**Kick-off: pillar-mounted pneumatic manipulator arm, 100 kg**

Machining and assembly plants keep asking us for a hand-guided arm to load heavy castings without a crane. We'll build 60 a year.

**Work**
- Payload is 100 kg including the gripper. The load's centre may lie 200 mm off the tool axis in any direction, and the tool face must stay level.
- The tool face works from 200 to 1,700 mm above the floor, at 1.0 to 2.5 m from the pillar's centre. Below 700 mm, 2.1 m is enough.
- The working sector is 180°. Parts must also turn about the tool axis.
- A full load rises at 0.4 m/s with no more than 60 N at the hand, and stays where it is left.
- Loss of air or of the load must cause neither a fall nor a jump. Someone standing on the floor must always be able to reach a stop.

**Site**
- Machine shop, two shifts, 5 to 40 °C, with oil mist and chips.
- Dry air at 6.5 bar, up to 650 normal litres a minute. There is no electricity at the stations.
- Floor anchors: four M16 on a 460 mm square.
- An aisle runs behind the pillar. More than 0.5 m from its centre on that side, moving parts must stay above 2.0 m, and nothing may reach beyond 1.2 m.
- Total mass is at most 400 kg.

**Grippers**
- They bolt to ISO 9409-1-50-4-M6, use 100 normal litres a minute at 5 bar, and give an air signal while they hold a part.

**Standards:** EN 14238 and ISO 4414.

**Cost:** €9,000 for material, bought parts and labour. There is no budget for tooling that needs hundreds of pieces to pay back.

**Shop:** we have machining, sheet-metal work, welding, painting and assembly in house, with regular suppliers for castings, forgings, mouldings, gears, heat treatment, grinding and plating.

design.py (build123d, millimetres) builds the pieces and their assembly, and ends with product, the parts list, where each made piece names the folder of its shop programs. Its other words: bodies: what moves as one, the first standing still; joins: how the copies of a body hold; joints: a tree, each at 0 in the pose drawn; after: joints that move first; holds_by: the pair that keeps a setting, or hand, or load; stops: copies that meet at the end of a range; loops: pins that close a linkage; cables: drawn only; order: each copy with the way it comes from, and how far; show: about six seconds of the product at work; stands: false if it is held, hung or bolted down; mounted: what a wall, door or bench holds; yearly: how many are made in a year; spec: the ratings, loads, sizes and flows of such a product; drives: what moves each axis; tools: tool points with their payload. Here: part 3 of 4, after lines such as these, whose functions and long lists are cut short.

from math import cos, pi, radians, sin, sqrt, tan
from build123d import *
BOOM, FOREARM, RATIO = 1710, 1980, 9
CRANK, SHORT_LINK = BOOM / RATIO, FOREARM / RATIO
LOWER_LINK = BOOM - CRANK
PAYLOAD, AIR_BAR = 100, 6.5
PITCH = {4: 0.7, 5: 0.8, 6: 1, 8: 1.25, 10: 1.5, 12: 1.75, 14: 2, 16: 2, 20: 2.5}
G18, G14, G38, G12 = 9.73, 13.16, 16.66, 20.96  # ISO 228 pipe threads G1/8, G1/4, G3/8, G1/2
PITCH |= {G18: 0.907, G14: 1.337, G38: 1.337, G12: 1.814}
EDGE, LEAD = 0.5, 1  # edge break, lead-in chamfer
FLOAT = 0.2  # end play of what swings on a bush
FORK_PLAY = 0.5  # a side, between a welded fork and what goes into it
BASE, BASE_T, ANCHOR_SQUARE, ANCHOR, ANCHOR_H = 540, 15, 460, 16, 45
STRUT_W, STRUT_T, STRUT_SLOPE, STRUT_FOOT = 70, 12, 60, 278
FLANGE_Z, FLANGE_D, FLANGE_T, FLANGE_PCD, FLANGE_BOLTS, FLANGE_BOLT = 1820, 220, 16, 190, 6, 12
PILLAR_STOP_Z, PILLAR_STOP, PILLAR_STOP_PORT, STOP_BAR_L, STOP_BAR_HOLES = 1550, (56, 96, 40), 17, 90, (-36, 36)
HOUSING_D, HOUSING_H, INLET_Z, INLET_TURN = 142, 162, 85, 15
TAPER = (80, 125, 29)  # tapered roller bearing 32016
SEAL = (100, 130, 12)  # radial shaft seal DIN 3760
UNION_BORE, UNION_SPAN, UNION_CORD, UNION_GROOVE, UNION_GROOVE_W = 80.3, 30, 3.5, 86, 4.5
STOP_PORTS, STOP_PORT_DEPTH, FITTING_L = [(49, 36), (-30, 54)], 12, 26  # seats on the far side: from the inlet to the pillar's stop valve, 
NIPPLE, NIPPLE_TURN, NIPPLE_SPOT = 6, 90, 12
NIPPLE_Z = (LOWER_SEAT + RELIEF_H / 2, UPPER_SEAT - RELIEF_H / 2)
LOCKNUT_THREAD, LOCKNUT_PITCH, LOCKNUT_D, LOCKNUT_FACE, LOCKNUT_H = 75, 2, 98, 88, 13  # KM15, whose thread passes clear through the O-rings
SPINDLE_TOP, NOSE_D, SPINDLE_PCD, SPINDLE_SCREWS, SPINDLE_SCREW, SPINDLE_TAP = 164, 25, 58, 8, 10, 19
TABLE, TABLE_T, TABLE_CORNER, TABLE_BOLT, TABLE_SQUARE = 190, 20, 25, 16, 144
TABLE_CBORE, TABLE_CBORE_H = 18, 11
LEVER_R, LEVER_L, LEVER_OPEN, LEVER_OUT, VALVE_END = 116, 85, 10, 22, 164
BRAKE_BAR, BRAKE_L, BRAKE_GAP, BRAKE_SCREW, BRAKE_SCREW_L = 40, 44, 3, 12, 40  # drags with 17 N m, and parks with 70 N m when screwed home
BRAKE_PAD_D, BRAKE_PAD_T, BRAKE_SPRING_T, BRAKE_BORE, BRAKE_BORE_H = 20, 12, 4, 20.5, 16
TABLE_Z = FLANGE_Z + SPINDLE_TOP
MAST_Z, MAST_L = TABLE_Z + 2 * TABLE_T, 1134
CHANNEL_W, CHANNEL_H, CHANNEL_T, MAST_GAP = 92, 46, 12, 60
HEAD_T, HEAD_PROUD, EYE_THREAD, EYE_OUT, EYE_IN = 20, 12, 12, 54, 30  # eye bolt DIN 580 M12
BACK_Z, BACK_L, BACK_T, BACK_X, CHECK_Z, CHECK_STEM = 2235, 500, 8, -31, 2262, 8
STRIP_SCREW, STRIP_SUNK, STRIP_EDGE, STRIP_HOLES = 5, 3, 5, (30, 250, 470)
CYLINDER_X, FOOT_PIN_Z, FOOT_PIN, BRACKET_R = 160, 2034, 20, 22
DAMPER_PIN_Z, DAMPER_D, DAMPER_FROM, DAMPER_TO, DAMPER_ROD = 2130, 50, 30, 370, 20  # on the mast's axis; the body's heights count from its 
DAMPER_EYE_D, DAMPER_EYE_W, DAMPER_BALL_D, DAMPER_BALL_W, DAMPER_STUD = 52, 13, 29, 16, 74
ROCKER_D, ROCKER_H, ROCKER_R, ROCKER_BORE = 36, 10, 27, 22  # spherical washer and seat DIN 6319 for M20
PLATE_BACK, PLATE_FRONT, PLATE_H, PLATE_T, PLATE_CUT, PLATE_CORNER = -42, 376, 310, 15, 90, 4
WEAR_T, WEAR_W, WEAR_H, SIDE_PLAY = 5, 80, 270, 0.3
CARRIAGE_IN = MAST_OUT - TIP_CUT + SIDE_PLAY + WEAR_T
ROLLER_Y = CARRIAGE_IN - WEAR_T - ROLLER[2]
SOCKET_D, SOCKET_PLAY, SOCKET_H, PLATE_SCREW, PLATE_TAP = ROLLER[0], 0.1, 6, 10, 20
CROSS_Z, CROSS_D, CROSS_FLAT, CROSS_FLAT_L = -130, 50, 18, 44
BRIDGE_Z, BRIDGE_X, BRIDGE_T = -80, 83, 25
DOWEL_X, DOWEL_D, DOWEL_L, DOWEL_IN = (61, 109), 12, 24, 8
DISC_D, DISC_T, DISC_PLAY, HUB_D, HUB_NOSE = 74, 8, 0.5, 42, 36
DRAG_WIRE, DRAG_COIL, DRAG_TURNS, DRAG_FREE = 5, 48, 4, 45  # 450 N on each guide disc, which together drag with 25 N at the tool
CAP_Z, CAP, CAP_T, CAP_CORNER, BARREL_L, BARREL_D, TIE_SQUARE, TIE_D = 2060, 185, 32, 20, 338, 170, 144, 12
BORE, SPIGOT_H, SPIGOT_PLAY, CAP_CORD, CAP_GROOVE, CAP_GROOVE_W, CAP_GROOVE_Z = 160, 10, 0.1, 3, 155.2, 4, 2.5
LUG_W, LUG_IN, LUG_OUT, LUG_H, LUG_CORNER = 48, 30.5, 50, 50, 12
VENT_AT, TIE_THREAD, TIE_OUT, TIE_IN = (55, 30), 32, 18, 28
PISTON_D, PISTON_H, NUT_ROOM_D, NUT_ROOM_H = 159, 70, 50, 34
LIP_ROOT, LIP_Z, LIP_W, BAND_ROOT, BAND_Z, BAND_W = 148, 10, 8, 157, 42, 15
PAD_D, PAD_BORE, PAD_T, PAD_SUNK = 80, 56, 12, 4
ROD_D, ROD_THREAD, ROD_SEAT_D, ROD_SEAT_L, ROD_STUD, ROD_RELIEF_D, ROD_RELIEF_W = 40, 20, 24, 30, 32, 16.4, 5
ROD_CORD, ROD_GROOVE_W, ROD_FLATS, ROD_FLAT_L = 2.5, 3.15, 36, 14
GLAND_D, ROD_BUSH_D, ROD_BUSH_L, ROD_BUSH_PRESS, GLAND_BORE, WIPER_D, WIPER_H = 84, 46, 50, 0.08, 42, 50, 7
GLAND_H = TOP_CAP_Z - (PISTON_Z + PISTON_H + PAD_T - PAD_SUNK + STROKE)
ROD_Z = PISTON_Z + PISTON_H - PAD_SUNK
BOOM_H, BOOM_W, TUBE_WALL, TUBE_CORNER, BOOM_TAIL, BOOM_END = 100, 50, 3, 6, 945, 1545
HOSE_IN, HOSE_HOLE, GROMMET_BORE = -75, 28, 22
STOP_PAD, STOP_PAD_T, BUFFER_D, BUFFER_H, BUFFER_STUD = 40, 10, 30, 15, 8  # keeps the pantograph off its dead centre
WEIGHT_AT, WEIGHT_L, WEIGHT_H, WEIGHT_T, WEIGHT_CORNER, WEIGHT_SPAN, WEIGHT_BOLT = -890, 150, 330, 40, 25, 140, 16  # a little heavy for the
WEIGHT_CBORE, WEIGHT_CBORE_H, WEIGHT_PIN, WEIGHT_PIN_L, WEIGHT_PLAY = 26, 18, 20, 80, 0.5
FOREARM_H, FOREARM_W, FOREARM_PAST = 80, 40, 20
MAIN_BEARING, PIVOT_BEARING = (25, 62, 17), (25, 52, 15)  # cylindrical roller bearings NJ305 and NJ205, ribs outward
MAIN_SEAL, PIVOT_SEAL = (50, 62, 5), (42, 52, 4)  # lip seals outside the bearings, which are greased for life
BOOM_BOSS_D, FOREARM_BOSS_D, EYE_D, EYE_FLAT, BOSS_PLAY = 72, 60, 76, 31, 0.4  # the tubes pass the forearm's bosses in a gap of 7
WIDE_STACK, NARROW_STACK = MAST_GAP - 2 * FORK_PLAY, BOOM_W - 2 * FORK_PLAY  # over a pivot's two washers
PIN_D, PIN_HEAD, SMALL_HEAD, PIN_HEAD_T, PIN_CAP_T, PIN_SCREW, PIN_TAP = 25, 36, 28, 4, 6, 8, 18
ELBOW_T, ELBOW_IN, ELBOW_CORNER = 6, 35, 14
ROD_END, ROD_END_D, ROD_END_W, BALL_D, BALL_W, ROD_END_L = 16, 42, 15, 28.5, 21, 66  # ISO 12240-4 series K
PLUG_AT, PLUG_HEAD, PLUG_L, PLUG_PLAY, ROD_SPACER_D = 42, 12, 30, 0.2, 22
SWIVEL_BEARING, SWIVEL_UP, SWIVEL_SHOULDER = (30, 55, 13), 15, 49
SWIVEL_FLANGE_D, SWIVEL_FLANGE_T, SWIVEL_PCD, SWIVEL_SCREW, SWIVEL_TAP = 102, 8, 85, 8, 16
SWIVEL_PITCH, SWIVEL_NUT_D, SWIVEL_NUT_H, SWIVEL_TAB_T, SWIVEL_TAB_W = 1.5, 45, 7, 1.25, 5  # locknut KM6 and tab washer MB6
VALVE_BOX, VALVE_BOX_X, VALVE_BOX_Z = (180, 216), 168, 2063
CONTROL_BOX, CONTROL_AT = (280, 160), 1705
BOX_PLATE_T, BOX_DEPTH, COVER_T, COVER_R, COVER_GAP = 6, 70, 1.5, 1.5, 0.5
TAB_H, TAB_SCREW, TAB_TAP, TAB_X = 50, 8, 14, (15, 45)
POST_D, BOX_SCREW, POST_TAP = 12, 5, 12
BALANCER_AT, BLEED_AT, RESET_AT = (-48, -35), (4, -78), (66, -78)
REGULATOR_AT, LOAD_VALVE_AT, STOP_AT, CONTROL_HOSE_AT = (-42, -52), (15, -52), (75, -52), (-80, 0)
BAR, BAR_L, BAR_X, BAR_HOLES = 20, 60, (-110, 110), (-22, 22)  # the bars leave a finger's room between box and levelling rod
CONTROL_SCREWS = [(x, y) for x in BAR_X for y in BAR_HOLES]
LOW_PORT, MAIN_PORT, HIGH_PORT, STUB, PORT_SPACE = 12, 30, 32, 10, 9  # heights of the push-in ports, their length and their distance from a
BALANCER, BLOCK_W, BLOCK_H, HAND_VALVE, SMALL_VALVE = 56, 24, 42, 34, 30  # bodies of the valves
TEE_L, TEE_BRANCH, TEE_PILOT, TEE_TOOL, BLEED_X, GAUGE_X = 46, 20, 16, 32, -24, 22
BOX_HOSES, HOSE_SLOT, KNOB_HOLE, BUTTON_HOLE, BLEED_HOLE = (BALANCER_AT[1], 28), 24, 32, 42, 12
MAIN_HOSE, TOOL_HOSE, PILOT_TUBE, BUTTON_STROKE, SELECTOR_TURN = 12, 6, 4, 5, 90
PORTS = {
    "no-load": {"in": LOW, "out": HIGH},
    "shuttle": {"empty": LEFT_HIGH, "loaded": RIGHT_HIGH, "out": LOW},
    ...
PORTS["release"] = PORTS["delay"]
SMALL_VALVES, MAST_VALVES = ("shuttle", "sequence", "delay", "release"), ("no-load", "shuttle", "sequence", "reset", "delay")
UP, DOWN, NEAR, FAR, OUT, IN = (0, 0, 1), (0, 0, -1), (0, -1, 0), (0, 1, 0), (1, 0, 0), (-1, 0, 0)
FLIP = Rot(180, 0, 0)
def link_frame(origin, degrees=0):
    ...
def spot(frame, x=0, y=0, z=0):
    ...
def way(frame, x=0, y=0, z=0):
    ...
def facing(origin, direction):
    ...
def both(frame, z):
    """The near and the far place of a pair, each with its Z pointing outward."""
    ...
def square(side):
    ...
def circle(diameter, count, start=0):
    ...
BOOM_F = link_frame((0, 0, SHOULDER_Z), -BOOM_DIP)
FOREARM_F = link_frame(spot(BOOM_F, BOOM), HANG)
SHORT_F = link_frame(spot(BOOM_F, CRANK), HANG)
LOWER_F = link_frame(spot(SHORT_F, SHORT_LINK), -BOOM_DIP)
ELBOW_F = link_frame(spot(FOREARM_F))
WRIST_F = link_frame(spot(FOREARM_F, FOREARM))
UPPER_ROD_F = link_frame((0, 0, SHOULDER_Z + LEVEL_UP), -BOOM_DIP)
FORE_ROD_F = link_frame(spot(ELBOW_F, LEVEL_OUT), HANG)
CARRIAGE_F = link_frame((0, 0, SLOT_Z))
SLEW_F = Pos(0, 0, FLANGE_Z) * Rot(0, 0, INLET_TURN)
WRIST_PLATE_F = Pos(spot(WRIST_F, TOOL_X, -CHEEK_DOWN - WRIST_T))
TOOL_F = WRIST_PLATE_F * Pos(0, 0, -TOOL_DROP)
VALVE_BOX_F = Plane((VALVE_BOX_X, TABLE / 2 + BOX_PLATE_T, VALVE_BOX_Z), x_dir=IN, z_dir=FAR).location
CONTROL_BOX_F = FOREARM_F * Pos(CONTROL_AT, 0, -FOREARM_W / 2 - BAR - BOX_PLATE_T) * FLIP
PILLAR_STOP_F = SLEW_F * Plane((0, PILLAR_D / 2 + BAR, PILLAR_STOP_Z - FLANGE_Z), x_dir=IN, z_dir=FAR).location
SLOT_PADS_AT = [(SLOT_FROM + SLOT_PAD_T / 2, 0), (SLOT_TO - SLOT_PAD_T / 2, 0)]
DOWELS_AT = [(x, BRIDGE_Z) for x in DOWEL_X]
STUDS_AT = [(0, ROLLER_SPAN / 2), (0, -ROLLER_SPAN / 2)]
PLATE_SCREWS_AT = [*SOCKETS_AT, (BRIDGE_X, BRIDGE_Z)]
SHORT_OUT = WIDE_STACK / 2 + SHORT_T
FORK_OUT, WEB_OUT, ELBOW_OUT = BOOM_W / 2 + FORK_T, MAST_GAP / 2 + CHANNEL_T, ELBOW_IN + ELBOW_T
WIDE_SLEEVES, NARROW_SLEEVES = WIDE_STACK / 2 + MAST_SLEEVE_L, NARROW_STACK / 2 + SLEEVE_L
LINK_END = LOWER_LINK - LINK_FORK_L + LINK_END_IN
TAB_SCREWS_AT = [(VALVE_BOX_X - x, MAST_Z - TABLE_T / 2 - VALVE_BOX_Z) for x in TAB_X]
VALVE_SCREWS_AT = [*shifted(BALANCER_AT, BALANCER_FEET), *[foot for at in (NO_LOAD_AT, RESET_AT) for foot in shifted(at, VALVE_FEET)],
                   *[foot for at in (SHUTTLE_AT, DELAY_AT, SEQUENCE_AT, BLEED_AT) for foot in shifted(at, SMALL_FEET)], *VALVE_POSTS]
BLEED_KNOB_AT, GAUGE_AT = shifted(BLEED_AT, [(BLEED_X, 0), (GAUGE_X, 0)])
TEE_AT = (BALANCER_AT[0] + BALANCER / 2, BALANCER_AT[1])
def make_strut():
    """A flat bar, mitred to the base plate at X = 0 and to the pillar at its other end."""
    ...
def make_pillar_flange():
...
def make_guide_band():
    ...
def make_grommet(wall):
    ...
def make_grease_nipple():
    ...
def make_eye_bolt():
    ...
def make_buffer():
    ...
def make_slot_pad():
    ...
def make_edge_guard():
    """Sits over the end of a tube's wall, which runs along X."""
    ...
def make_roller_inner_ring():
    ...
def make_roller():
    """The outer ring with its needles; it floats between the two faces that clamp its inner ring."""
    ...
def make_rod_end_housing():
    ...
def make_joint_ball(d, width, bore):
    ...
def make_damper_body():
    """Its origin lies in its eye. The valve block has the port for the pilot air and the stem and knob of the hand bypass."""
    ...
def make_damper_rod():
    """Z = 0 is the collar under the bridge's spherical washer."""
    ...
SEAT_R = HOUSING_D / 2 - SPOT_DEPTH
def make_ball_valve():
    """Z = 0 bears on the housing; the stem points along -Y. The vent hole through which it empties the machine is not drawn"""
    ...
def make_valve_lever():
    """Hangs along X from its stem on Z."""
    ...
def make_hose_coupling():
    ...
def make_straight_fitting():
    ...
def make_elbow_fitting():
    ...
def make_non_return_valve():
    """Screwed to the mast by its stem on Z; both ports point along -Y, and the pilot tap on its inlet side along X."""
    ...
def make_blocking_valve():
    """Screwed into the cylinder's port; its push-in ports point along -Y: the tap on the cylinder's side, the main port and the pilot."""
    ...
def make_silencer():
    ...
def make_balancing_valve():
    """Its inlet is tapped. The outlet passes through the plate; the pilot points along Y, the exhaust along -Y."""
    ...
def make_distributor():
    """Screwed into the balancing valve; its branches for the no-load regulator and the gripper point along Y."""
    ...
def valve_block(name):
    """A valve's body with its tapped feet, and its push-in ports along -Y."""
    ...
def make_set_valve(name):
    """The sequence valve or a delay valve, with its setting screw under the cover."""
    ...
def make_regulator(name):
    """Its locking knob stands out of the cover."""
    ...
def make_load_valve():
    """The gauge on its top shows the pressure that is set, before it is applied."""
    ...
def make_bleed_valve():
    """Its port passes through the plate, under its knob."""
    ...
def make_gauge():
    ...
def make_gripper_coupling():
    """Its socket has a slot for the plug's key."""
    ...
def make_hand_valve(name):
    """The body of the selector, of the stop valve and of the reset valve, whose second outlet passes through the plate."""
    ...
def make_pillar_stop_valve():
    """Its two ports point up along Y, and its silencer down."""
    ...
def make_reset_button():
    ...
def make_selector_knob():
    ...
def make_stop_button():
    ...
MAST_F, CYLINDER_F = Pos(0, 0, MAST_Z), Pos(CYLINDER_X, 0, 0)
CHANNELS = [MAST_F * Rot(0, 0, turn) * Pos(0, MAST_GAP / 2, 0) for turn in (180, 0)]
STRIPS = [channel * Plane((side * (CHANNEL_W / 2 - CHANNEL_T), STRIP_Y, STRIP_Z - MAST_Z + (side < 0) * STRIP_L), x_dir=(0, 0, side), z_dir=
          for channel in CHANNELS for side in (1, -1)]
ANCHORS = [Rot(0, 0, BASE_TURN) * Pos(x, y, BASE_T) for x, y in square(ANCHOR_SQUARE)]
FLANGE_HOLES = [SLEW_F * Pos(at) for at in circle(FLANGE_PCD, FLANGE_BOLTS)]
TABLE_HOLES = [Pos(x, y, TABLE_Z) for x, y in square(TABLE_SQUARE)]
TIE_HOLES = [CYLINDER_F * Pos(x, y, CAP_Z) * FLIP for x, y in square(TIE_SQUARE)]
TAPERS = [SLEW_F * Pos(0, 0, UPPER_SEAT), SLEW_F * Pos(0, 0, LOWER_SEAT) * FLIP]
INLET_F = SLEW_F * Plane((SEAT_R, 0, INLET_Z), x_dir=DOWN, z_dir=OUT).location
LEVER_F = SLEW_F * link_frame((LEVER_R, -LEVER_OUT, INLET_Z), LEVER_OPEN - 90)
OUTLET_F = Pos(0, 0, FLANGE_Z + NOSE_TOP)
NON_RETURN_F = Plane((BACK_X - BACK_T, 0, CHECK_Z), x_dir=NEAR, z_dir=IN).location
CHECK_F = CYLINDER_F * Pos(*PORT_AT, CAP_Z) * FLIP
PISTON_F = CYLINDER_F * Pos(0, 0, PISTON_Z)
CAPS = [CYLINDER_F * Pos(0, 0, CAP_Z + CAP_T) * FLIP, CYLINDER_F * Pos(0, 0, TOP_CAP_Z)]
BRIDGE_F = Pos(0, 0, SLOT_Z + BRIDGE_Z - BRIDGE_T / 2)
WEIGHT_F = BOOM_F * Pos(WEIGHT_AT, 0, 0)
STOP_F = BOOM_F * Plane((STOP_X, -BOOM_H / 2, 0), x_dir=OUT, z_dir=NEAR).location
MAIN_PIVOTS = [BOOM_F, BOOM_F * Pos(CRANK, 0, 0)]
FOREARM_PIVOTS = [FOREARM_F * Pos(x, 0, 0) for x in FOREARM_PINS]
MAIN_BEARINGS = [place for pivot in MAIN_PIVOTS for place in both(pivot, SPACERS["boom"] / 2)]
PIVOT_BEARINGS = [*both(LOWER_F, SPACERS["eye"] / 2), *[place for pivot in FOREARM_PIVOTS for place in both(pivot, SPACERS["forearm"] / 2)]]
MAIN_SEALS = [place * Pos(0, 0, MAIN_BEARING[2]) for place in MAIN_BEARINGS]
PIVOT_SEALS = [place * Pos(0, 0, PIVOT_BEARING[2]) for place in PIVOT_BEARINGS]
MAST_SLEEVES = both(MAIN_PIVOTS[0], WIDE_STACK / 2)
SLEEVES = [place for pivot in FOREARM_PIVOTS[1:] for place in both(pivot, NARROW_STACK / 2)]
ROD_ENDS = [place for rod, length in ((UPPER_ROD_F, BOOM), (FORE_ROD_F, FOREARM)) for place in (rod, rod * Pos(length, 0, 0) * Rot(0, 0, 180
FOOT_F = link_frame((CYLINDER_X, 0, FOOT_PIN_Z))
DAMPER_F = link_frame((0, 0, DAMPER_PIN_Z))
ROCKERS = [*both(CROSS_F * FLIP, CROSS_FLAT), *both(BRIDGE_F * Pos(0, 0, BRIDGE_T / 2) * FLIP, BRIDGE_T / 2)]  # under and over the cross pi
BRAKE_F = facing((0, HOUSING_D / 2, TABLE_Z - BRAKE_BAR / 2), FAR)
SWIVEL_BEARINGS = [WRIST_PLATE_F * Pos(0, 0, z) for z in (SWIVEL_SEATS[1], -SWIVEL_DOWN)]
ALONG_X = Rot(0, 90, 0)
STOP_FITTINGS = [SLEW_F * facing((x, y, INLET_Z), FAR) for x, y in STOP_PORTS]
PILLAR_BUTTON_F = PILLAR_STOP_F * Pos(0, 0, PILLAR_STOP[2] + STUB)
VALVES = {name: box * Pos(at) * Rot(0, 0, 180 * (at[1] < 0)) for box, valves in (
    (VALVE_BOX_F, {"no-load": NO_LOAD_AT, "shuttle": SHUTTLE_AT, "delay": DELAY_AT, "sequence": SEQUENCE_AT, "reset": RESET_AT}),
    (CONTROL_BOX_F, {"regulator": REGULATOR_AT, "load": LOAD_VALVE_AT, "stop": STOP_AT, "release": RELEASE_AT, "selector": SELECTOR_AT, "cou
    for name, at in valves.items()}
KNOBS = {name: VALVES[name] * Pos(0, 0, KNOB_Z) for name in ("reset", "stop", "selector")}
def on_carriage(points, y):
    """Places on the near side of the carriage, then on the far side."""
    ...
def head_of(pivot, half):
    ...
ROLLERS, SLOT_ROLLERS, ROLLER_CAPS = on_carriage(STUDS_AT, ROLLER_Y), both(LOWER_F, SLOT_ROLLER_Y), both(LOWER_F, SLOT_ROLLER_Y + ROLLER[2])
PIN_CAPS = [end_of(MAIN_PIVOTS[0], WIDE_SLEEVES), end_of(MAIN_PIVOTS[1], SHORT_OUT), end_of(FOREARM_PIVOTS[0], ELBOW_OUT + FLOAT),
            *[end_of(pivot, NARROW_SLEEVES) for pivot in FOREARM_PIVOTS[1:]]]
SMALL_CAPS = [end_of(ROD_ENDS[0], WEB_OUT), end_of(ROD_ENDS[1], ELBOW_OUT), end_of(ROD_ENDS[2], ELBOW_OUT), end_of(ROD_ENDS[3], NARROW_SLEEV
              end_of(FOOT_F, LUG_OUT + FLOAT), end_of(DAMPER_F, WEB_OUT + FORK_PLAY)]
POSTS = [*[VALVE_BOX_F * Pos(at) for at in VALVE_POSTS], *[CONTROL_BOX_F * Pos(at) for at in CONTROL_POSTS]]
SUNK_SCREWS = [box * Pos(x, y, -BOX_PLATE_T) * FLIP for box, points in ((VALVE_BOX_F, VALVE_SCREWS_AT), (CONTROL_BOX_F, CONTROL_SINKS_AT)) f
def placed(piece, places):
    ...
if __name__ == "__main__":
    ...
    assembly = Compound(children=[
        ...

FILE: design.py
        *placed(make_strut(), [Rot(0, 0, 90 * k) * link_frame((STRUT_FOOT, 0, BASE_T), 180 - STRUT_SLOPE) for k in range(4)]),  # Strut
        SLEW_F * make_pillar_flange(),  # Pillar flange-1
        *placed(make_stud(ANCHOR, ANCHOR_H), [place * Pos(0, 0, ANCHOR_H - BASE_T) for place in ANCHORS]),  # Anchor stud
        *placed(make_plain_ring(17, 30, 3), ANCHORS),  # Anchor washer
        *placed(make_nut(ANCHOR, 14.8), [place * Pos(0, 0, 3) for place in ANCHORS]),  # Anchor nut
        SLEW_F * make_slew_housing(),  # Slew housing-1
        *placed(make_bolt(FLANGE_BOLT, 50), [place * Pos(0, 0, FLANGE_T) for place in FLANGE_HOLES]),  # Flange bolt
        *placed(make_plain_ring(13, 24, 2.5), [place * FLIP * Pos(0, 0, FLANGE_T) for place in FLANGE_HOLES]),  # Flange washer
        *placed(make_nut(FLANGE_BOLT, 10.8), [place * FLIP * Pos(0, 0, FLANGE_T + 2.5) for place in FLANGE_HOLES]),  # Flange nut
        *placed(make_taper_cup(), TAPERS),  # Slew bearing cup
        *placed(make_taper_cone(), TAPERS),  # Slew bearing cone
        *placed(make_o_ring(TAPER[0] - 0.5, UNION_CORD), [SLEW_F * Pos(0, 0, INLET_Z + side * UNION_SPAN / 2) for side in (1, -1)]),  # Union O-ring
        SLEW_F * Pos(0, 0, HOUSING_H - SEAL[2]) * make_lip_seal(*SEAL),  # Slew seal-1
        *placed(make_grease_nipple(), [SLEW_F * Rot(0, 0, NIPPLE_TURN) * facing((HOUSING_D / 2 - LEAD, 0, z), OUT) for z in NIPPLE_Z]),  # Grease nipple
        INLET_F * make_ball_valve(),  # Ball valve-1
        LEVER_F * make_valve_lever(),  # Ball valve lever-1
        INLET_F * Pos(0, 0, VALVE_END - SEAT_R - 28) * make_hose_coupling(),  # Hose coupling-1
        *placed(make_straight_fitting(), STOP_FITTINGS),  # Housing fitting
        PILLAR_STOP_F * make_stop_bar(),  # Stop bar-1
        PILLAR_STOP_F * make_pillar_stop_valve(),  # Pillar stop valve-1
        PILLAR_BUTTON_F * make_stop_button(),  # Pillar stop button-1
        *placed(make_cap_screw(BOX_SCREW, 50), [PILLAR_STOP_F * Pos(0, y, PILLAR_STOP[2]) for y in STOP_BAR_HOLES]),  # Pillar stop screw
        Pos(0, 0, FLANGE_Z) * make_spindle(),  # Spindle-1
        TAPERS[1] * Pos(0, 0, TAPER[2]) * make_locknut(),  # Spindle locknut-1
        Pos(0, 0, TABLE_Z) * make_spindle_flange(),  # Spindle flange-1
        BRAKE_F * Pos(0, 0, BRAKE_GAP) * make_brake_block(),  # Brake block-1
        BRAKE_F * make_brake_pad(),  # Brake pad-1
        BRAKE_F * Pos(0, 0, BRAKE_PAD_T) * make_plain_ring(8.2, BRAKE_PAD_D, BRAKE_SPRING_T),  # Brake disc springs-1
        BRAKE_F * Pos(0, 0, BRAKE_PAD_T + BRAKE_SPRING_T) * make_brake_screw(),  # Brake screw-1
        *placed(make_cap_screw(SPINDLE_SCREW, 25), [Pos(x, y, TABLE_Z + TABLE_T - TABLE_CBORE_H) for x, y in circle(SPINDLE_PCD, SPINDLE_SCREWS)]),  # Spindle screw
        Pos(0, 0, MAST_Z - TABLE_T) * make_mast_foot(),  # Mast foot-1
        *placed(make_bolt(TABLE_BOLT, 65), [place * Pos(0, 0, 2 * TABLE_T) for place in TABLE_HOLES]),  # Mast bolt
        *placed(make_plain_ring(17, 30, 3), [place * FLIP for place in TABLE_HOLES]),  # Mast washer
        *placed(make_nut(TABLE_BOLT, 14.8), [place * FLIP * Pos(0, 0, 3) for place in TABLE_HOLES]),  # Mast nut
        *placed(make_mast_channel(), CHANNELS),  # Mast channel
        MAST_F * Pos(0, 0, MAST_L + HEAD_PROUD) * make_mast_head(),  # Mast head-1
        MAST_F * Pos(0, 0, MAST_L + HEAD_PROUD) * make_eye_bolt(),  # Eye bolt-1
        Pos(BACK_X, 0, BACK_Z) * make_mast_back(),  # Mast back-1
        link_frame((0, MAST_GAP / 2, MAST_Z)) * make_cylinder_bracket(),  # Cylinder bracket-1
        *placed(make_guide_strip(), STRIPS),  # Guide strip
        *placed(make_countersunk_screw(STRIP_SCREW, 16), [channel * place for channel in CHANNELS for place in STRIP_SCREWS_AT]),  # Strip screw
        OUTLET_F * make_elbow_fitting(),  # Outlet elbow-1
        NON_RETURN_F * make_non_return_valve(),  # Non-return valve-1
        Pos(0, 0, DAMPER_PIN_Z) * make_damper_body(),  # Damper body-1
        DAMPER_F * make_joint_ball(DAMPER_BALL_D, DAMPER_BALL_W, FOOT_PIN),  # Damper ball-1
        *placed(make_damper_spacer(), both(DAMPER_F, DAMPER_BALL_W / 2)),  # Damper spacer
        head_of(DAMPER_F, WEB_OUT + FORK_PLAY) * make_pin("damper"),  # Damper pin-1
        BRIDGE_F * Pos(0, 0, -ROCKER_H) * make_damper_rod(),  # Damper rod-1
        ROCKERS[3] * Pos(0, 0, ROCKER_H) * make_nut(DAMPER_ROD, 18, 6),  # Damper nut-1
        CAPS[0] * make_bottom_cap(),  # Bottom cap-1
        CAPS[1] * make_top_cap(),  # Top cap-1
        CYLINDER_F * Pos(0, 0, CAP_Z + CAP_T) * make_barrel(),  # Cylinder barrel-1
        *placed(make_o_ring(155, CAP_CORD), [cap * Pos(0, 0, -CAP_GROOVE_Z - CAP_GROOVE_W / 2) for cap in CAPS]),  # Cap O-ring
        *placed(make_tie_rod(), [place * Pos(0, 0, TIE_OUT) * FLIP for place in TIE_HOLES]),  # Tie rod
        *placed(make_plain_ring(13, 24, 2.5), TIE_HOLES),  # Tie washer
        *placed(make_nut(TIE_D, 10.8), [place * Pos(0, 0, 2.5) for place in TIE_HOLES]),  # Tie nut
        CAPS[1] * Pos(0, 0, -GLAND_H) * make_rod_bush(),  # Rod bush-1
        CAPS[1] * Pos(0, 0, CAP_T - WIPER_H) * make_lip_seal(ROD_D, WIPER_D, WIPER_H),  # Rod wiper-1
        CAPS[1] * Pos(*VENT_AT, CAP_T) * make_silencer(),  # Vent silencer-1
        CHECK_F * make_blocking_valve(),  # Blocking valve-1
        PISTON_F * make_piston(),  # Piston-1
        PISTON_F * Pos(0, 0, LIP_Z) * make_piston_seal(),  # Piston seal-1
        PISTON_F * Pos(0, 0, BAND_Z) * make_guide_band(),  # Piston guide ring-1
        *placed(make_plain_ring(PAD_BORE, PAD_D, PAD_T), [PISTON_F * Pos(0, 0, z) for z in (PAD_SUNK - PAD_T, PISTON_H - PAD_SUNK)]),  # End buffer
        CYLINDER_F * Pos(0, 0, ROD_Z) * make_piston_rod(),  # Piston rod-1
        CYLINDER_F * Pos(0, 0, ROD_Z - ROD_SEAT_L / 2) * make_o_ring(19.5, ROD_CORD),  # Piston O-ring-1
        PISTON_F * Pos(0, 0, NUT_ROOM_H - 3) * make_plain_ring(21, 37, 3),  # Piston washer-1
        PISTON_F * Pos(0, 0, NUT_ROOM_H - 3) * FLIP * make_nut(ROD_THREAD, 18, 6),  # Piston nut-1
        head_of(FOOT_F, LUG_OUT + FLOAT) * make_pin("foot"),  # Foot pin-1
        CARRIAGE_F * Pos(CYLINDER_X, CROSS_Z, 0) * make_cross_pin(),  # Cross pin-1
        *placed(make_rocker_washer(), ROCKERS),  # Spherical washer
        *placed(make_rocker_seat(), ROCKERS),  # Spherical seat

        ROCKERS[1] * Pos(0, 0, ROCKER_H) * make_nut(ROD_THREAD, 10),  # Rod nut-1
        BRIDGE_F * make_bridge(),  # Bridge-1
        *placed(make_dowel(DOWEL_D, DOWEL_L), on_carriage(DOWELS_AT, CARRIAGE_IN + DOWEL_IN - DOWEL_L)),  # Bridge dowel
        CARRIAGE_F * Pos(0, 0, CARRIAGE_IN) * make_near_carriage_plate(),  # Near carriage plate-1
        CARRIAGE_F * FLIP * Pos(0, 0, CARRIAGE_IN) * make_far_carriage_plate(),  # Far carriage plate-1
        *placed(make_countersunk_screw(PLATE_SCREW, 25), on_carriage(PLATE_SCREWS_AT, CARRIAGE_IN + PLATE_T)),  # Carriage screw
        *placed(make_wear_plate(), both(CARRIAGE_F, CARRIAGE_IN - WEAR_T)),  # Wear plate
        *placed(make_roller_stud(), on_carriage(STUDS_AT, ROLLER_Y)),  # Roller stud
        *placed(make_roller_inner_ring(), ROLLERS),  # Track roller inner ring
        *placed(make_roller(), ROLLERS),  # Track roller
        *placed(make_slot_pad(), on_carriage(SLOT_PADS_AT, CARRIAGE_IN)),  # Slot pad
        *placed(make_roller_inner_ring(), SLOT_ROLLERS),  # Slot roller inner ring
        *placed(make_roller(), SLOT_ROLLERS),  # Slot roller
        *placed(make_pin_cap(), ROLLER_CAPS),  # Roller cap
        BOOM_F * make_boom(),  # Boom-1
        BOOM_F * Plane((-BOOM_TAIL, 0, 0), x_dir=FAR, z_dir=IN).location * make_tail_cap(),  # Tail cap-1
        *placed(make_boom_boss(), MAIN_PIVOTS),  # Boom boss
        *placed(make_boom_fork(), both(BOOM_F * Pos(BOOM, 0, 0), BOOM_W / 2)),  # Boom fork
        STOP_F * make_stop_pad(),  # Stop pad-1
        STOP_F * Pos(0, 0, STOP_PAD_T) * make_buffer(),  # Link buffer-1
        BOOM_F * facing((HOSE_IN, -BOOM_H / 2, 0), NEAR) * make_grommet(TUBE_WALL),  # Tube grommet-1
        *placed(make_weight_slab(), both(WEIGHT_F, BOOM_W / 2)),  # Counterweight slab
        *placed(make_weight_filler(), both(WEIGHT_F, -BOOM_W / 2)),  # Counterweight filler
        *placed(make_cap_screw(WEIGHT_BOLT, 110), [place * Pos(0, WEIGHT_SPAN / 2, 0) for place in both(WEIGHT_F, BOOM_W / 2 + WEIGHT_T - WEIGHT_CBORE_H)]),  # Counterweight screw
        WEIGHT_F * Pos(0, 0, -WEIGHT_PIN_L / 2) * make_dowel(WEIGHT_PIN, WEIGHT_PIN_L),  # Counterweight dowel-1
        *placed(make_inner_ring(MAIN_BEARING), MAIN_BEARINGS),  # Main bearing inner ring
        *placed(make_outer_ring(MAIN_BEARING), MAIN_BEARINGS),  # Main bearing outer ring
        *placed(make_inner_ring(PIVOT_BEARING), PIVOT_BEARINGS),  # Pivot bearing inner ring
        *placed(make_outer_ring(PIVOT_BEARING), PIVOT_BEARINGS),  # Pivot bearing outer ring
        *placed(make_circlip(MAIN_BEARING), MAIN_BEARINGS),  # Main circlip
        *placed(make_circlip(PIVOT_BEARING), PIVOT_BEARINGS),  # Pivot circlip
        *placed(make_lip_seal(*MAIN_SEAL), MAIN_SEALS),  # Main seal
        *placed(make_lip_seal(*PIVOT_SEAL), PIVOT_SEALS),  # Pivot seal
        *placed(make_main_washer(), MAIN_SEALS),  # Main washer
        *placed(make_bearing_washer(), PIVOT_SEALS),  # Bearing washer
        *placed(make_mast_sleeve(), MAST_SLEEVES),  # Mast sleeve
        *placed(make_pin_sleeve(), SLEEVES),  # Pin sleeve
        *placed(make_bearing_spacer("boom"), [pivot * Pos(0, 0, -SPACERS["boom"] / 2) for pivot in MAIN_PIVOTS]),  # Boom spacer
        LOWER_F * Pos(0, 0, -SPACERS["eye"] / 2) * make_bearing_spacer("eye"),  # Eye spacer-1
        *placed(make_bearing_spacer("forearm"), [pivot * Pos(0, 0, -SPACERS["forearm"] / 2) for pivot in FOREARM_PIVOTS]),  # Forearm spacer
        head_of(MAIN_PIVOTS[0], WIDE_SLEEVES) * make_pin("shoulder"),  # Shoulder pin-1
        head_of(MAIN_PIVOTS[1], SHORT_OUT) * make_pin("crank"),  # Crank pin-1
        head_of(FOREARM_PIVOTS[0], ELBOW_OUT + FLOAT) * make_pin("elbow"),  # Elbow pin-1
        *placed(make_pin("fork"), [head_of(pivot, NARROW_SLEEVES) for pivot in FOREARM_PIVOTS[1:]]),  # Fork pin
        *placed(make_pin_cap(), PIN_CAPS),  # Pin cap
        *placed(make_small_cap(), SMALL_CAPS),  # Small cap
        *placed(make_countersunk_screw(PIN_SCREW, 20), [cap * Pos(0, 0, PIN_CAP_T) for cap in PIN_CAPS + SMALL_CAPS + ROLLER_CAPS]),  # Locked pin screw
        *placed(make_short_link(), both(SHORT_F, WIDE_STACK / 2)),  # Short link
        LOWER_F * make_follower_shaft(),  # Follower shaft-1
        *placed(make_disc_hub(), both(LOWER_F, SHORT_OUT)),  # Disc hub
        *placed(make_drag_spring(), both(LOWER_F, SHORT_OUT)),  # Drag spring
        *placed(make_guide_disc(), both(LOWER_F, CARRIAGE_IN - DISC_T)),  # Guide disc
        LOWER_F * make_link_eye(),  # Link eye-1
        LOWER_F * Pos(EYE_FLAT, 0, 0) * ALONG_X * make_lower_link(),  # Lower link-1
        LOWER_F * Pos(LINK_END, 0, 0) * ALONG_X * make_link_end(),  # Link end-1
        *placed(make_link_fork(), both(LOWER_F * Pos(LOWER_LINK, 0, 0), BOOM_W / 2)),  # Link fork
        FOREARM_F * make_forearm(),  # Forearm-1
        *placed(make_forearm_boss(), FOREARM_PIVOTS),  # Forearm boss
        *placed(make_box_bar(), [CONTROL_BOX_F * Pos(x, 0, -BOX_PLATE_T) for x in BAR_X]),  # Box bar
        CONTROL_BOX_F * Pos(*CONTROL_HOSE_AT, -BOX_PLATE_T - BAR) * make_grommet(TUBE_WALL),  # Tube grommet-2
        FOREARM_F * Pos(-FOREARM_PAST, (TUBE_WALL - FOREARM_H) / 2, 0) * make_edge_guard(),  # Edge guard-1
        *placed(make_elbow_plate(), [ELBOW_F * Pos(0, 0, z) for z in (ELBOW_IN, -ELBOW_OUT)]),  # Elbow plate
        *placed(make_elbow_bush(), both(ELBOW_F, ELBOW_IN)),  # Elbow bush
        *placed(make_elbow_sleeve(), both(ELBOW_F, NARROW_STACK / 2)),  # Elbow sleeve
        UPPER_ROD_F * Pos(ROD_TUBE_AT, 0, 0) * ALONG_X * make_upper_rod(),  # Upper levelling rod-1
        FORE_ROD_F * Pos(ROD_TUBE_AT, 0, 0) * ALONG_X * make_fore_rod(),  # Fore levelling rod-1
        *placed(make_rod_plug(), [end * Pos(PLUG_AT, 0, 0) * ALONG_X for end in ROD_ENDS]),  # Rod plug
        *placed(make_plain_ring(17, 30, 3), [end * Pos(PLUG_AT - 3, 0, 0) * ALONG_X for end in ROD_ENDS]),  # Rod washer
        *placed(make_nut(ROD_END, 8), [end * Pos(PLUG_AT - 3 - 8, 0, 0) * ALONG_X for end in ROD_ENDS]),  # Rod locknut
        *placed(make_rod_end_housing(), ROD_ENDS),  # Rod end
        *placed(make_joint_ball(BALL_D, BALL_W, ROD_END), ROD_ENDS),  # Rod end ball
        *placed(make_rod_spacer("mast"), both(ROD_ENDS[0], BALL_W / 2)),  # Mast rod spacer
        *placed(make_rod_spacer("elbow"), [place for end in ROD_ENDS[1:3] for place in both(end, BALL_W / 2)]),  # Elbow rod spacer
        *placed(make_wrist_rod_spacer(), both(ROD_ENDS[3], BALL_W / 2)),  # Wrist rod spacer
        head_of(ROD_ENDS[0], WEB_OUT) * make_pin("mast rod"),  # Mast rod pin-1
        *placed(make_pin("elbow rod"), [head_of(end, ELBOW_OUT) for end in ROD_ENDS[1:3]]),  # Elbow rod pin
        head_of(ROD_ENDS[3], NARROW_SLEEVES) * make_pin("wrist rod"),  # Wrist rod pin-1
        *placed(make_wrist_cheek(), [WRIST_F * Pos(0, 0, z) for z in (BOOM_W / 2, -FORK_OUT)]),  # Wrist cheek
        *placed(make_wrist_doubler(), both(WRIST_F, FORK_OUT)),  # Wrist doubler
        WRIST_PLATE_F * make_wrist_plate(),  # Wrist plate-1
        WRIST_PLATE_F * make_swivel_housing(),  # Swivel housing-1
        *placed(make_cap_screw(SWIVEL_SCREW, 20), [WRIST_PLATE_F * Pos(x, y, -SWIVEL_FLANGE_T) * FLIP for x, y in SWIVEL_SCREWS_AT]),  # Swivel screw
        *placed(make_inner_ring(SWIVEL_BEARING), SWIVEL_BEARINGS),  # Swivel bearing inner ring
        *placed(make_outer_ring(SWIVEL_BEARING), SWIVEL_BEARINGS),  # Swivel bearing outer ring
        WRIST_PLATE_F * Pos(0, 0, SWIVEL_SEATS[0]) * make_swivel_spacer(),  # Swivel spacer-1
        WRIST_PLATE_F * Pos(0, 0, SWIVEL_UP) * make_tab_washer(),  # Tab washer-1
        WRIST_PLATE_F * Pos(0, 0, SWIVEL_UP + SWIVEL_TAB_T) * make_swivel_nut(),  # Swivel locknut-1
        TOOL_F * make_tool_spigot(),  # Tool spigot-1
        VALVE_BOX_F * make_valve_plate(),  # Valve plate-1
        *placed(make_cap_screw(TAB_SCREW, 16), [VALVE_BOX_F * Pos(at) for at in TAB_SCREWS_AT]),  # Valve plate screw
        VALVE_BOX_F * make_valve_cover(),  # Valve cover-1
        *placed(make_grommet(COVER_T), [VALVE_BOX_F * facing((VALVE_BOX[0] / 2, y, MAIN_PORT), OUT) for y in BOX_HOSES]),  # Cover grommet
        VALVE_BOX_F * Pos(BALANCER_AT) * make_balancing_valve(),  # Balancing valve-1
        VALVE_BOX_F * Pos(*TEE_AT, MAIN_PORT) * ALONG_X * make_distributor(),  # Air distributor-1
        VALVES["no-load"] * make_regulator("no-load"),  # No-load regulator-1
        VALVES["shuttle"] * valve_block("shuttle"),  # Shuttle valve-1
        VALVES["sequence"] * make_set_valve("sequence"),  # Sequence valve-1
        *placed(make_set_valve("delay"), [VALVES["delay"], VALVES["release"]]),  # Delay valve
        VALVES["reset"] * make_hand_valve("reset"),  # Reset valve-1
        KNOBS["reset"] * make_reset_button(),  # Reset button-1
        VALVE_BOX_F * Pos(BLEED_AT) * make_bleed_valve(),  # Bleed valve-1
        *placed(make_gauge(), [VALVE_BOX_F * Pos(*GAUGE_AT, MAIN_PORT), VALVES["load"] * Pos(0, 0, BLOCK_H)]),  # Pressure gauge
        CONTROL_BOX_F * make_control_plate(),  # Control plate-1
        *placed(make_cap_screw(BOX_SCREW, 16), [CONTROL_BOX_F * Pos(at) for at in CONTROL_SCREWS]),  # Control plate screw
        CONTROL_BOX_F * make_control_cover(),  # Control cover-1
        VALVES["selector"] * make_hand_valve("selector"),  # Selector valve-1
        KNOBS["selector"] * make_selector_knob(),  # Selector knob-1
        VALVES["stop"] * make_hand_valve("stop"),  # Stop valve-1
        KNOBS["stop"] * make_stop_button(),  # Stop button-1
        VALVES["regulator"] * make_regulator("regulator"),  # Load regulator-1
        VALVES["load"] * make_load_valve(),  # Load valve-1
        VALVES["coupling"] * make_gripper_coupling(),  # Gripper coupling-1
        *placed(make_cover_post(), POSTS),  # Cover post
        *placed(make_countersunk_screw(BOX_SCREW, 12), SUNK_SCREWS),  # Valve screw
        *placed(make_button_screw(BOX_SCREW, 10), [post * Pos(0, 0, BOX_DEPTH + COVER_T) for post in POSTS]),  # Cover screw
    ])


# ---- The product
def n(name, *numbers):
    return [f"{name}-{k}" for k in numbers or (1,)]


def upto(name, last, first=1):
    return n(name, *range(first, last + 1))


def ones(*names):
    return [f"{name}-1" for name in names]


def made(name, material, finish, **more):
    return {name: {"folder": name.lower().replace(" ", "_"), "material": material, "finish": finish, **more}}


def unit(name, material, finish, grams, *threads, **more):
    return {"bought": name, "material": material, "finish": finish, "grams": grams, **({"threads": list(threads)} if threads else {}), **more}


def thread(male, d, start, end, pitch=None):
    return {"male": male, "d": d, "pitch": pitch or PITCH[d], "from": list(start), "to": list(end)}


def stem(d, length):
    return thread(True, d, (0, 0, 0), (0, 0, -length))


def feet(points):
    return [thread(False, BOX_SCREW, (x, y, 0), (x, y, 10)) for x, y in points]


def joined(how, first, others):
    return [[first, other, how] for other in others]


def hinge(name, on, moves, frame, **more):
    return {"name": name, "type": "hinge", "on": on, "moves": moves, "at": spot(frame), "axis": way(frame, z=1), **more}


def button(name, on, frame, *unit):
    return {"name": name, "type": "slide", "on": on, "moves": name, "at": spot(frame), "axis": way(frame, z=-1), "range": [0, BUTTON_STROKE], "holds_by": ones(*unit)}


def pinned(first, second, frame):
    return {"between": [first, second], "at": spot(frame), "axis": NEAR}


def put(copies, direction=None, travel=None, **more):
    return {"put": [copies] if isinstance(copies, str) else copies, **({"from": direction, "travel": travel} if direction else {}), **more}


def pair(name, first, travel):
    """The near copy of a pair from the near side, then the far one from the far side."""
    return [put(n(name, first), NEAR, travel), put(n(name, first + 1), FAR, travel)]


def from_below(name, holes):
    """Washers or nuts brought in from the side, under a flange."""
    return [put(n(name, k + 1), path=[(0, 0, -30), (3 * hole.position.X, 3 * hole.position.Y, 0)]) for k, hole in enumerate(holes)]


WASHERS = {"Main": "Main washer", "Pivot": "Bearing washer"}


def bearings(kind, first, spacer):
    """The spacer lies between the two circlips; each bearing is pressed against its clip, and a seal and its washer close the bore."""
    rings = [n(f"{kind} bearing inner ring", k) + n(f"{kind} bearing outer ring", k) for k in (first, first + 1)]
    return [put(n(f"{kind} circlip", first), NEAR, 30), put(spacer, FAR, 60), put(n(f"{kind} circlip", first + 1), FAR, 30), put(rings[0], NEAR, 30), put(rings[1], FAR, 30),
            *pair(f"{kind} seal", first, 10), *pair(WASHERS[kind], first, 10)]


def pin_in(pin, cap):
    kind, number = cap.rsplit("-", 1)
    return [put(pin, NEAR, 120), put(cap, FAR, 50), put(n("Locked pin screw", int(number) + (len(PIN_CAPS) if kind == "Small cap" else 0)), FAR, 60)]


def pivot_core(kind, first, spacer):
    """What is clamped on a pin: two inner rings, their spacer and two washers."""
    return [*n(f"{kind} bearing inner ring", first, first + 1), spacer, *n(WASHERS[kind], first, first + 1)]


def in_boss(boss, kind, first):
    return joined("press", boss, [*n(f"{kind} bearing outer ring", first, first + 1), *n(f"{kind} seal", first, first + 1)])


def carriage_side(side, plate, inward):
    first = 2 * side + 1
    steps = [put(plate), put(n("Wear plate", side + 1), inward, 20), put(n("Slot pad", first, first + 1), inward, 20)]
    for k in (first, first + 1):
        steps += [put(n("Track roller inner ring", k) + n("Track roller", k), inward, 20), put(n("Roller stud", k), inward, 40)]
    outward = tuple(-v for v in inward)
    return [{"group": plate, "steps": [*steps, put(n("Carriage screw", 4 * side + 1, 4 * side + 2), outward, 40)]}, put("@" + plate, outward, 100),
            put(n("Carriage screw", 4 * side + 3, 4 * side + 4), outward, 40)]


def levelling_rod(tube, first):
    steps = [put(tube), *[put(n("Rod plug", k), way(ROD_ENDS[k - 1], -1), 40) for k in (first, first + 1)]]
    for k in (first, first + 1):
        back = way(ROD_ENDS[k - 1], -1)
        steps += [{"group": f"rod end {k}", "steps": [put(n("Rod end", k) + n("Rod end ball", k)), *[put(n(name, k), way(ROD_ENDS[k - 1], 1), 50) for name in ("Rod locknut", "Rod washer")]]},
                  put(f"@rod end {k}", back, 50)]
    return {"group": tube, "steps": steps}


def at(body, frame, point, direction):
    return [body, spot(frame, *point), way(frame, *direction)]


def hose(d, finish, *points):
    return {"d": d, "finish": finish, "through": list(points)}


def in_valve_box(point, direction):
    return at("mast", VALVE_BOX_F, point, direction)


def on_mast(point, direction):
    return at("mast", Location(), point, direction)


def in_control_box(point, direction):
    return at("forearm", CONTROL_BOX_F, point, direction)


LANES = {"supply": -7.9, "load": -3.3, "stop": 1.3, "tool": 6.9}  # the four tubes lie side by side along the arm
BUNDLE = {"tool": (-5, 0), "load": (1, 5), "stop": (6, 1), "lock": (1, -5)}  # places in the valve cover's upper grommet


def along_arm(lane):
    """A tube's way up the mast behind the damper, through boom and forearm, and into the control box."""
    y, riser = LANES[lane], BACK_X + TOOL_HOSE / 2 + EDGE
    roof, gap, hole = (BOOM_H / 2 - TUBE_WALL + BOOM_BOSS_D / 2) / 2, (FOREARM_H / 2 - TUBE_WALL + FOREARM_BOSS_D / 2) / 2, CONTROL_AT + CONTROL_HOSE_AT[0]
    slack = [at("boom", BOOM_F, (CRANK + 50 + 200 * k, 38 * (-1) ** k, -y), OUT) for k in range(1, 7)]  # waves that pay out 100 mm to shoulder and elbow
    return [on_mast((-42, 2 * y, 2165), (0.5, 0, 1)), on_mast((riser, 2 * y, 2230), UP), on_mast((riser, 2 * y, 2738), UP), on_mast((-48, 1.6 * y, 2780), (-1, 0, 1)),
            at("boom", BOOM_F, (HOSE_IN, -BOOM_H / 2 - 25, -y), FAR), at("boom", BOOM_F, (HOSE_IN, -10, -y), FAR), at("boom", BOOM_F, (-30, roof, -y), OUT),
            at("boom", BOOM_F, (CRANK + 50, roof, -y), OUT), *slack, at("boom", BOOM_F, (BOOM_END + 10, 30, -y), OUT),
            at("boom", BOOM_F, (BOOM - 70, 46, -y), (1, 0.3, 0)), at("forearm", FOREARM_F, (-FOREARM_PAST - 8, gap, -y), OUT), at("forearm", FOREARM_F, (SHORT_LINK + 50, gap, -y), OUT),
            at("forearm", FOREARM_F, (hole / 2, gap / 2 - 0.8 * y, 3 - 0.8 * y), OUT), at("forearm", FOREARM_F, (hole - 150, -y, 8), OUT), at("forearm", FOREARM_F, (hole - 24, -y, 8), OUT),
            in_control_box((CONTROL_HOSE_AT[0], y, -BOX_PLATE_T - BAR - 4), UP), in_control_box((CONTROL_HOSE_AT[0], y, 0), UP)]


def out_of_box(tube):
    """Through the valve cover's upper grommet."""
    y, z = BUNDLE[tube]
    return [in_valve_box((WALL_X + x, PILOT_Y + y, MAIN_PORT + z), OUT) for x in (-5, 5)]


def round_mast(tube):
    """From the valve box round the far side of the mast."""
    up, out = BUNDLE[tube]
    z = VALVE_BOX_Z + PILOT_Y + up
    return [*out_of_box(tube), on_mast((-30, GROMMET_Y - 15 + out, z), (-1, -0.5, 0)), on_mast((-72 + LANES[tube], 50, z + 10), (-0.1, -1, 0.4))]


def port(valve, use, direction):
    """NEAR leaves a valve's port, and FAR enters it."""
    x, z = PORTS[valve][use]
    body = "mast" if valve in MAST_VALVES else "forearm"
    return at(body, VALVES[valve], (x, -(BLOCK_W if valve in SMALL_VALVES else HAND_VALVE) / 2 - STUB, z), direction)


def pilot(first, second, *between):
    """A 4 mm tube from one port to another."""
    return hose(PILOT_TUBE, TUBE, port(*first, NEAR), *between, port(*second, FAR))


def branch(x):
    return in_valve_box((TEE_AT[0] + x, TEE_AT[1] + TEE_BRANCH, MAIN_PORT), FAR)


def stop_hose(k, side):
    """From a fitting in the slew housing, over the flange and down to the pillar's stop valve."""
    return hose(MAIN_HOSE, TUBE, at("pillar", STOP_FITTINGS[k], (0, 0, FITTING_L), UP), at("pillar", SLEW_F, (STOP_PORTS[k][0], FLANGE_D / 2 + 20, INLET_Z - 52), DOWN),
                at("pillar", SLEW_F, (STOP_PORTS[k][0], FLANGE_D / 2 + 20, -2 * FLANGE_T), DOWN),
                at("pillar", PILLAR_STOP_F, (side * PILLAR_STOP_PORT, PILLAR_STOP[1] / 2 + FITTING_L, PILLAR_STOP[2] / 2), NEAR))


ORANGE, GREY, BRIGHT, ZINC, BLACK = "#ea5f1a paint", "#9ba0a8 paint", "steel", "zinc steel", "blackened steel"
S235, S355, C45, CRMO, FREE = "mild steel S235", "structural steel S355", "steel C45", "alloy steel 42CrMo4", "free-cutting steel 11SMnPb30"
ALUMINIUM, BRONZE, BEARING_STEEL, NBR = "aluminium 6061-T6", "phosphor bronze", "bearing steel 100Cr6", "rubber NBR"
TAPER_NAME, MAIN_NAME = "tapered roller bearing 32016, 80 x 125 x 29", "cylindrical roller bearing NJ305, 25 x 62 x 17"
PIVOT_NAME, ROLLER_NAME = "cylindrical roller bearing NJ205, 25 x 52 x 15", "needle support roller bearing NA2205-2RS, 25 x 52 x 18"
BALL_VALVE_NAME, ROD_END_NAME = "lockable venting 3/2 ball valve G1/2 with lever", "rod end ISO 12240-4, 16 mm, M16"
DAMPER_NAME = "hydraulic locking damper 40/20, stroke 210, 20 kN, with spherical eye: 2 N s/mm, locks both ways over 60 mm/s and without pilot air, with relief both ways at 20 kN and spring-return hand bypass on a long stem"
SWIVEL_NAME, ROCKER_NAME = "sealed ball bearing 6006-2RS, 30 x 55 x 13", "spherical washer and seat DIN 6319 for M20"
SELECTOR_NAME, STOP_NAME = "5/2 air valve with a detented selector knob for empty and loaded", "3/2 air valve with latching mushroom stop button"
PILLAR_STOP_NAME = "3/2 dump valve G3/8 for 12 mm hose, with latching mushroom stop button and silencer"
RESET_NAME = "self-holding 3/2 air valve with reset button, which drops out without pressure"
LIFT_FORCE, SEAL_LOSS = AIR_BAR / 10 * pi * BORE**2 / 4, 0.03
WALL_X, PILOT_Y, GROMMET_Y = VALVE_BOX[0] / 2, BOX_HOSES[1], TABLE / 2 + BOX_PLATE_T + MAIN_PORT
TUBE = "black plastic"
MAST_VALVE_SCREWS, ARM_VALVE_SCREWS = upto("Valve screw", len(VALVE_SCREWS_AT)), upto("Valve screw", len(SUNK_SCREWS), len(VALVE_SCREWS_AT) + 1)

pieces = {}
for name in ("Base plate", "Pillar", "Strut"):
    pieces |= made(name, S235, GREY)
for name in ("Pillar flange", "Mast head", "Mast back", "Tail cap", "Stop pad", "Box bar", "Counterweight slab", "Counterweight filler", "Control plate"):
    pieces |= made(name, S235, ORANGE)
for name in ("Slew housing", "Spindle flange", "Mast foot", "Cylinder bracket", "Boom", "Boom boss", "Boom fork", "Short link", "Link eye", "Lower link", "Link end", "Link fork",
             "Forearm", "Forearm boss", "Elbow plate", "Upper levelling rod", "Fore levelling rod", "Rod plug", "Wrist cheek", "Wrist plate", "Mast channel", "Valve plate", "Brake block"):
    pieces |= made(name, S355, ORANGE)
for name in ("Shoulder pin", "Crank pin", "Elbow pin", "Fork pin", "Mast rod pin", "Elbow rod pin", "Wrist rod pin", "Damper pin"):
    pieces |= made(name, CRMO, ORANGE)
for name in ("Damper spacer", "Swivel spacer", "Disc hub", "Boom spacer", "Eye spacer", "Forearm spacer", "Mast rod spacer", "Elbow rod spacer", "Cover post"):
    pieces |= made(name, FREE, ZINC)
for name in ("Wear plate", "Rod bush", "Elbow bush"):
    pieces |= made(name, BRONZE, "bronze")
for name, material, finish in (("Spindle", C45, BRIGHT), ("Guide strip", C45, BRIGHT), ("Near carriage plate", C45, GREY), ("Far carriage plate", C45, GREY), ("Bridge", S355, GREY),
                               ("Elbow sleeve", CRMO, BLACK), ("Mast sleeve", CRMO, BLACK), ("Pin sleeve", CRMO, BLACK), ("Roller stud", CRMO, BLACK), ("Follower shaft", CRMO, BLACK), ("Foot pin", CRMO, GREY),
                               ("Guide disc", "acetal (POM)", "light grey plastic"), ("Swivel housing", S355, ZINC), ("Pin cap", FREE, ORANGE), ("Cross pin", C45, BLACK),
                               ("Small cap", FREE, ZINC), ("Bottom cap", ALUMINIUM, GREY), ("Cylinder barrel", S355, GREY), ("Piston", ALUMINIUM, "aluminium"), ("Tool spigot", C45, ZINC),
                               ("Main washer", FREE, ZINC), ("Bearing washer", FREE, ZINC), ("Valve cover", "steel DC01", ORANGE), ("Control cover", "steel DC01", ORANGE)):
    pieces |= made(name, material, finish)
pieces |= made("Stop bar", S235, GREY) | made("Wrist doubler", S355, ORANGE) | made("Wrist rod spacer", CRMO, BLACK)
pieces["Roller cap"] = {**pieces["Pin cap"], "finish": GREY}
pieces |= made("Top cap", ALUMINIUM, GREY, threads=[thread(False, TIE_D, (x, y, 0), (x, y, CAP_T)) for x, y in square(TIE_SQUARE)])
pieces |= made("Tie rod", C45, GREY, threads=[thread(True, TIE_D, (0, 0, 0), (0, 0, TIE_THREAD)), thread(True, TIE_D, (0, 0, TIE_L), (0, 0, TIE_L - TIE_THREAD))])
pieces |= made("Piston rod", C45, "chrome")
pieces["Rod plug"]["threads"] = [thread(False, ROD_END, (0, 0, 0), (0, 0, PLUG_L))]

for name, size, finish in (("Anchor stud", "ROD M16x45", ZINC), ("Anchor washer", "ISO7089 M16", GREY), ("Anchor nut", "ISO4032 M16", GREY), ("Flange bolt", "ISO4017 M12x50", ORANGE),
                           ("Flange washer", "ISO7089 M12", ORANGE), ("Flange nut", "ISO4032 M12", ORANGE), ("Spindle screw", "ISO4762 M10x25", BLACK), ("Mast bolt", "ISO4017 M16x65", ORANGE),
                           ("Mast washer", "ISO7089 M16", ORANGE), ("Mast nut", "ISO4032 M16", ORANGE), ("Strip screw", "ISO10642 M5x16", ORANGE), ("Damper nut", "ISO7040 M20", ZINC),
                           ("Tie washer", "ISO7089 M12", GREY), ("Tie nut", "ISO4032 M12", GREY), ("Piston washer", "ISO7089 M20", ZINC), ("Piston nut", "ISO7040 M20", ZINC),
                           ("Bridge dowel", "ISO2338 12x24", BRIGHT), ("Carriage screw", "ISO10642 M10x25", GREY), ("Counterweight screw", "ISO4762 M16x110", ORANGE),
                           ("Counterweight dowel", "ISO2338 20x80", BRIGHT), ("Locked pin screw", "ISO10642 M8x20", ZINC), ("Rod locknut", "ISO4035 M16", ORANGE), ("Rod washer", "ISO7089 M16", ORANGE),
                           ("Valve plate screw", "ISO4762 M8x16", ZINC), ("Control plate screw", "ISO4762 M5x16", ZINC), ("Valve screw", "ISO10642 M5x12", ORANGE),
                           ("Cover screw", "ISO7380 M5x10", ZINC), ("Rod nut", "ISO4035 M20", ZINC), ("Swivel screw", "ISO4762 M8x20", ZINC),
                           ("Pillar stop screw", "ISO4762 M5x50", ZINC)):
    pieces[name] = {"bought": size, "finish": finish}
pieces |= {
    "Union O-ring": {"bought": "ORING 79.5x3.5"},
    "Cap O-ring": {"bought": "ORING 155x3"},
    "Piston O-ring": {"bought": "ORING 19.5x2.5"},
    "Slew bearing cup": unit(TAPER_NAME, BEARING_STEEL, BRIGHT, 380),
    "Slew bearing cone": unit(TAPER_NAME, BEARING_STEEL, BRIGHT, 890),
    "Main bearing inner ring": unit(MAIN_NAME, BEARING_STEEL, BRIGHT, 70),
    "Main bearing outer ring": unit(MAIN_NAME, BEARING_STEEL, BRIGHT, 175),
    "Pivot bearing inner ring": unit(PIVOT_NAME, BEARING_STEEL, BRIGHT, 35),
    "Pivot bearing outer ring": unit(PIVOT_NAME, BEARING_STEEL, BRIGHT, 100),
    "Slot roller inner ring": unit(ROLLER_NAME, BEARING_STEEL, BRIGHT, 30),
    "Slot roller": unit(ROLLER_NAME, BEARING_STEEL, BRIGHT, 180),
    "Main circlip": unit("internal circlip DIN 472, 62 x 2", "spring steel", BLACK, 11, flexible=True),
    "Pivot circlip": unit("internal circlip DIN 472, 52 x 2", "spring steel", BLACK, 8, flexible=True),
    "Track roller inner ring": unit(ROLLER_NAME, BEARING_STEEL, BRIGHT, 30),
    "Track roller": unit(ROLLER_NAME, BEARING_STEEL, BRIGHT, 180),
    "Swivel bearing inner ring": unit(SWIVEL_NAME, BEARING_STEEL, BRIGHT, 40),
    "Swivel bearing outer ring": unit(SWIVEL_NAME, BEARING_STEEL, BRIGHT, 80),
    "Swivel locknut": unit("bearing locknut KM6, M30 x 1.5", C45, BLACK, 43, thread(False, SWIVEL_BEARING[0], (0, 0, 0), (0, 0, SWIVEL_NUT_H), SWIVEL_PITCH)),
    "Tab washer": unit("tab washer MB6", "steel DC01", BLACK, 6),
    "Main seal": unit("sealing ring G 50 x 62 x 5", NBR, "black rubber", 11),
    "Pivot seal": unit("sealing ring G 42 x 52 x 4", NBR, "black rubber", 7),
    "Spherical washer": unit(ROCKER_NAME, "case-hardening steel 16MnCr5", BLACK, 20),
    "Spherical seat": unit(ROCKER_NAME, "case-hardening steel 16MnCr5", BLACK, 28),
    "Drag spring": unit(f"compression spring, wire {DRAG_WIRE}, mean diameter {DRAG_COIL}, free length {DRAG_FREE}, 28.8 N/mm, ends ground", "spring steel", ZINC, 85),
    "Brake pad": unit("moulded friction pad 20 x 12", "phenolic friction lining", "dark grey plastic", 7),
    "Brake disc springs": unit("three disc springs DIN 2093, 20 x 8.2 x 1, in series, free height 4.65", "spring steel", BLACK, 6),
    "Brake screw": unit("star knob screw DIN 6336, 50 x M12 x 40, with locking patch", C45, "black plastic", 85, thread(True, BRAKE_SCREW, (0, 0, 0), (0, 0, BRAKE_SCREW_L))),
    "Rod end": unit(ROD_END_NAME, C45, ORANGE, 165, thread(True, ROD_END, (ROD_END_L, 0, 0), (ROD_END_L - 40, 0, 0))),
    "Rod end ball": unit(ROD_END_NAME, BEARING_STEEL, BRIGHT, 50),
    "Spindle locknut": unit("self-locking bearing locknut KMK15, M75 x 2", C45, BLACK, 300, thread(False, LOCKNUT_THREAD, (0, 0, 0), (0, 0, LOCKNUT_H), LOCKNUT_PITCH)),
    "Slew seal": unit("radial shaft seal DIN 3760 A, 100 x 130 x 12", NBR, "black rubber", 85),
    "Rod wiper": unit("rod wiper 40 x 50 x 7", NBR, "black rubber", 8),
    "Piston seal": unit("low-friction piston lip seal 160 x 148 x 7", NBR, "black rubber", 22),
    "Piston guide ring": unit("split PTFE guide band 160 x 157 x 15", "PTFE", "brown plastic", 25, flexible=True),
    "End buffer": unit("polyurethane buffer ring 80 x 56 x 12", "TPU", "yellow plastic", 36),
    "Slot pad": unit("polyurethane pad 40 x 15 x 5, 90 Shore A", "TPU", "black rubber", 4),
    "Link buffer": unit("polyurethane buffer 30 x 15 with M8 stud", "TPU", "black rubber", 22, stem(BUFFER_STUD, BUFFER_STUD)),
    "Edge guard": unit("rubber edge strip for a 3 mm wall, 26 long", NBR, "black rubber", 1),
    "Tube grommet": unit("grommet 22 x 28 for a 3 mm wall", NBR, "black rubber", 4),
    "Cover grommet": unit("grommet 22 x 28 for a 1.5 mm wall", NBR, "black rubber", 3),
    "Grease nipple": unit("grease nipple DIN 71412 A, M6", FREE, ZINC, 3, stem(NIPPLE, 5.5)),
    "Eye bolt": unit("eye bolt DIN 580 M12", C45, ORANGE, 180, stem(EYE_THREAD, 20)),
    "Damper body": unit(DAMPER_NAME, S355, ORANGE, 3600),
    "Damper ball": unit(DAMPER_NAME, BEARING_STEEL, BRIGHT, 35),
    "Damper rod": unit(DAMPER_NAME, C45, "chrome", 1100, thread(True, DAMPER_ROD, (0, 0, DAMPER_STUD), (0, 0, BRIDGE_T))),
    "Ball valve": unit(BALL_VALVE_NAME, "brass CW617N", "nickel", 190, stem(G12, 11), thread(False, G38, (0, 0, VALVE_END - SEAT_R - 28), (0, 0, VALVE_END - SEAT_R - 38))),
    "Ball valve lever": unit(BALL_VALVE_NAME, "steel DC01", "#b5262a plastic", 35),
    "Hose coupling": unit("hose coupling G3/8 for 12 mm air hose", "brass CW617N", "black plastic", 45, stem(G38, 9)),
    "Housing fitting": unit("straight push-in fitting G3/8 for 12 mm air hose", "brass CW617N", "nickel", 35, stem(G38, 9)),
    "Pillar stop valve": unit(PILLAR_STOP_NAME, "aluminium A380", "yellow plastic", 520),
    "Pillar stop button": unit(PILLAR_STOP_NAME, "PA6", "red plastic", 18),
    "Outlet elbow": unit("push-in swivel elbow G3/8 for 12 mm air hose", "brass CW617N", "brass", 50, stem(G38, 9)),
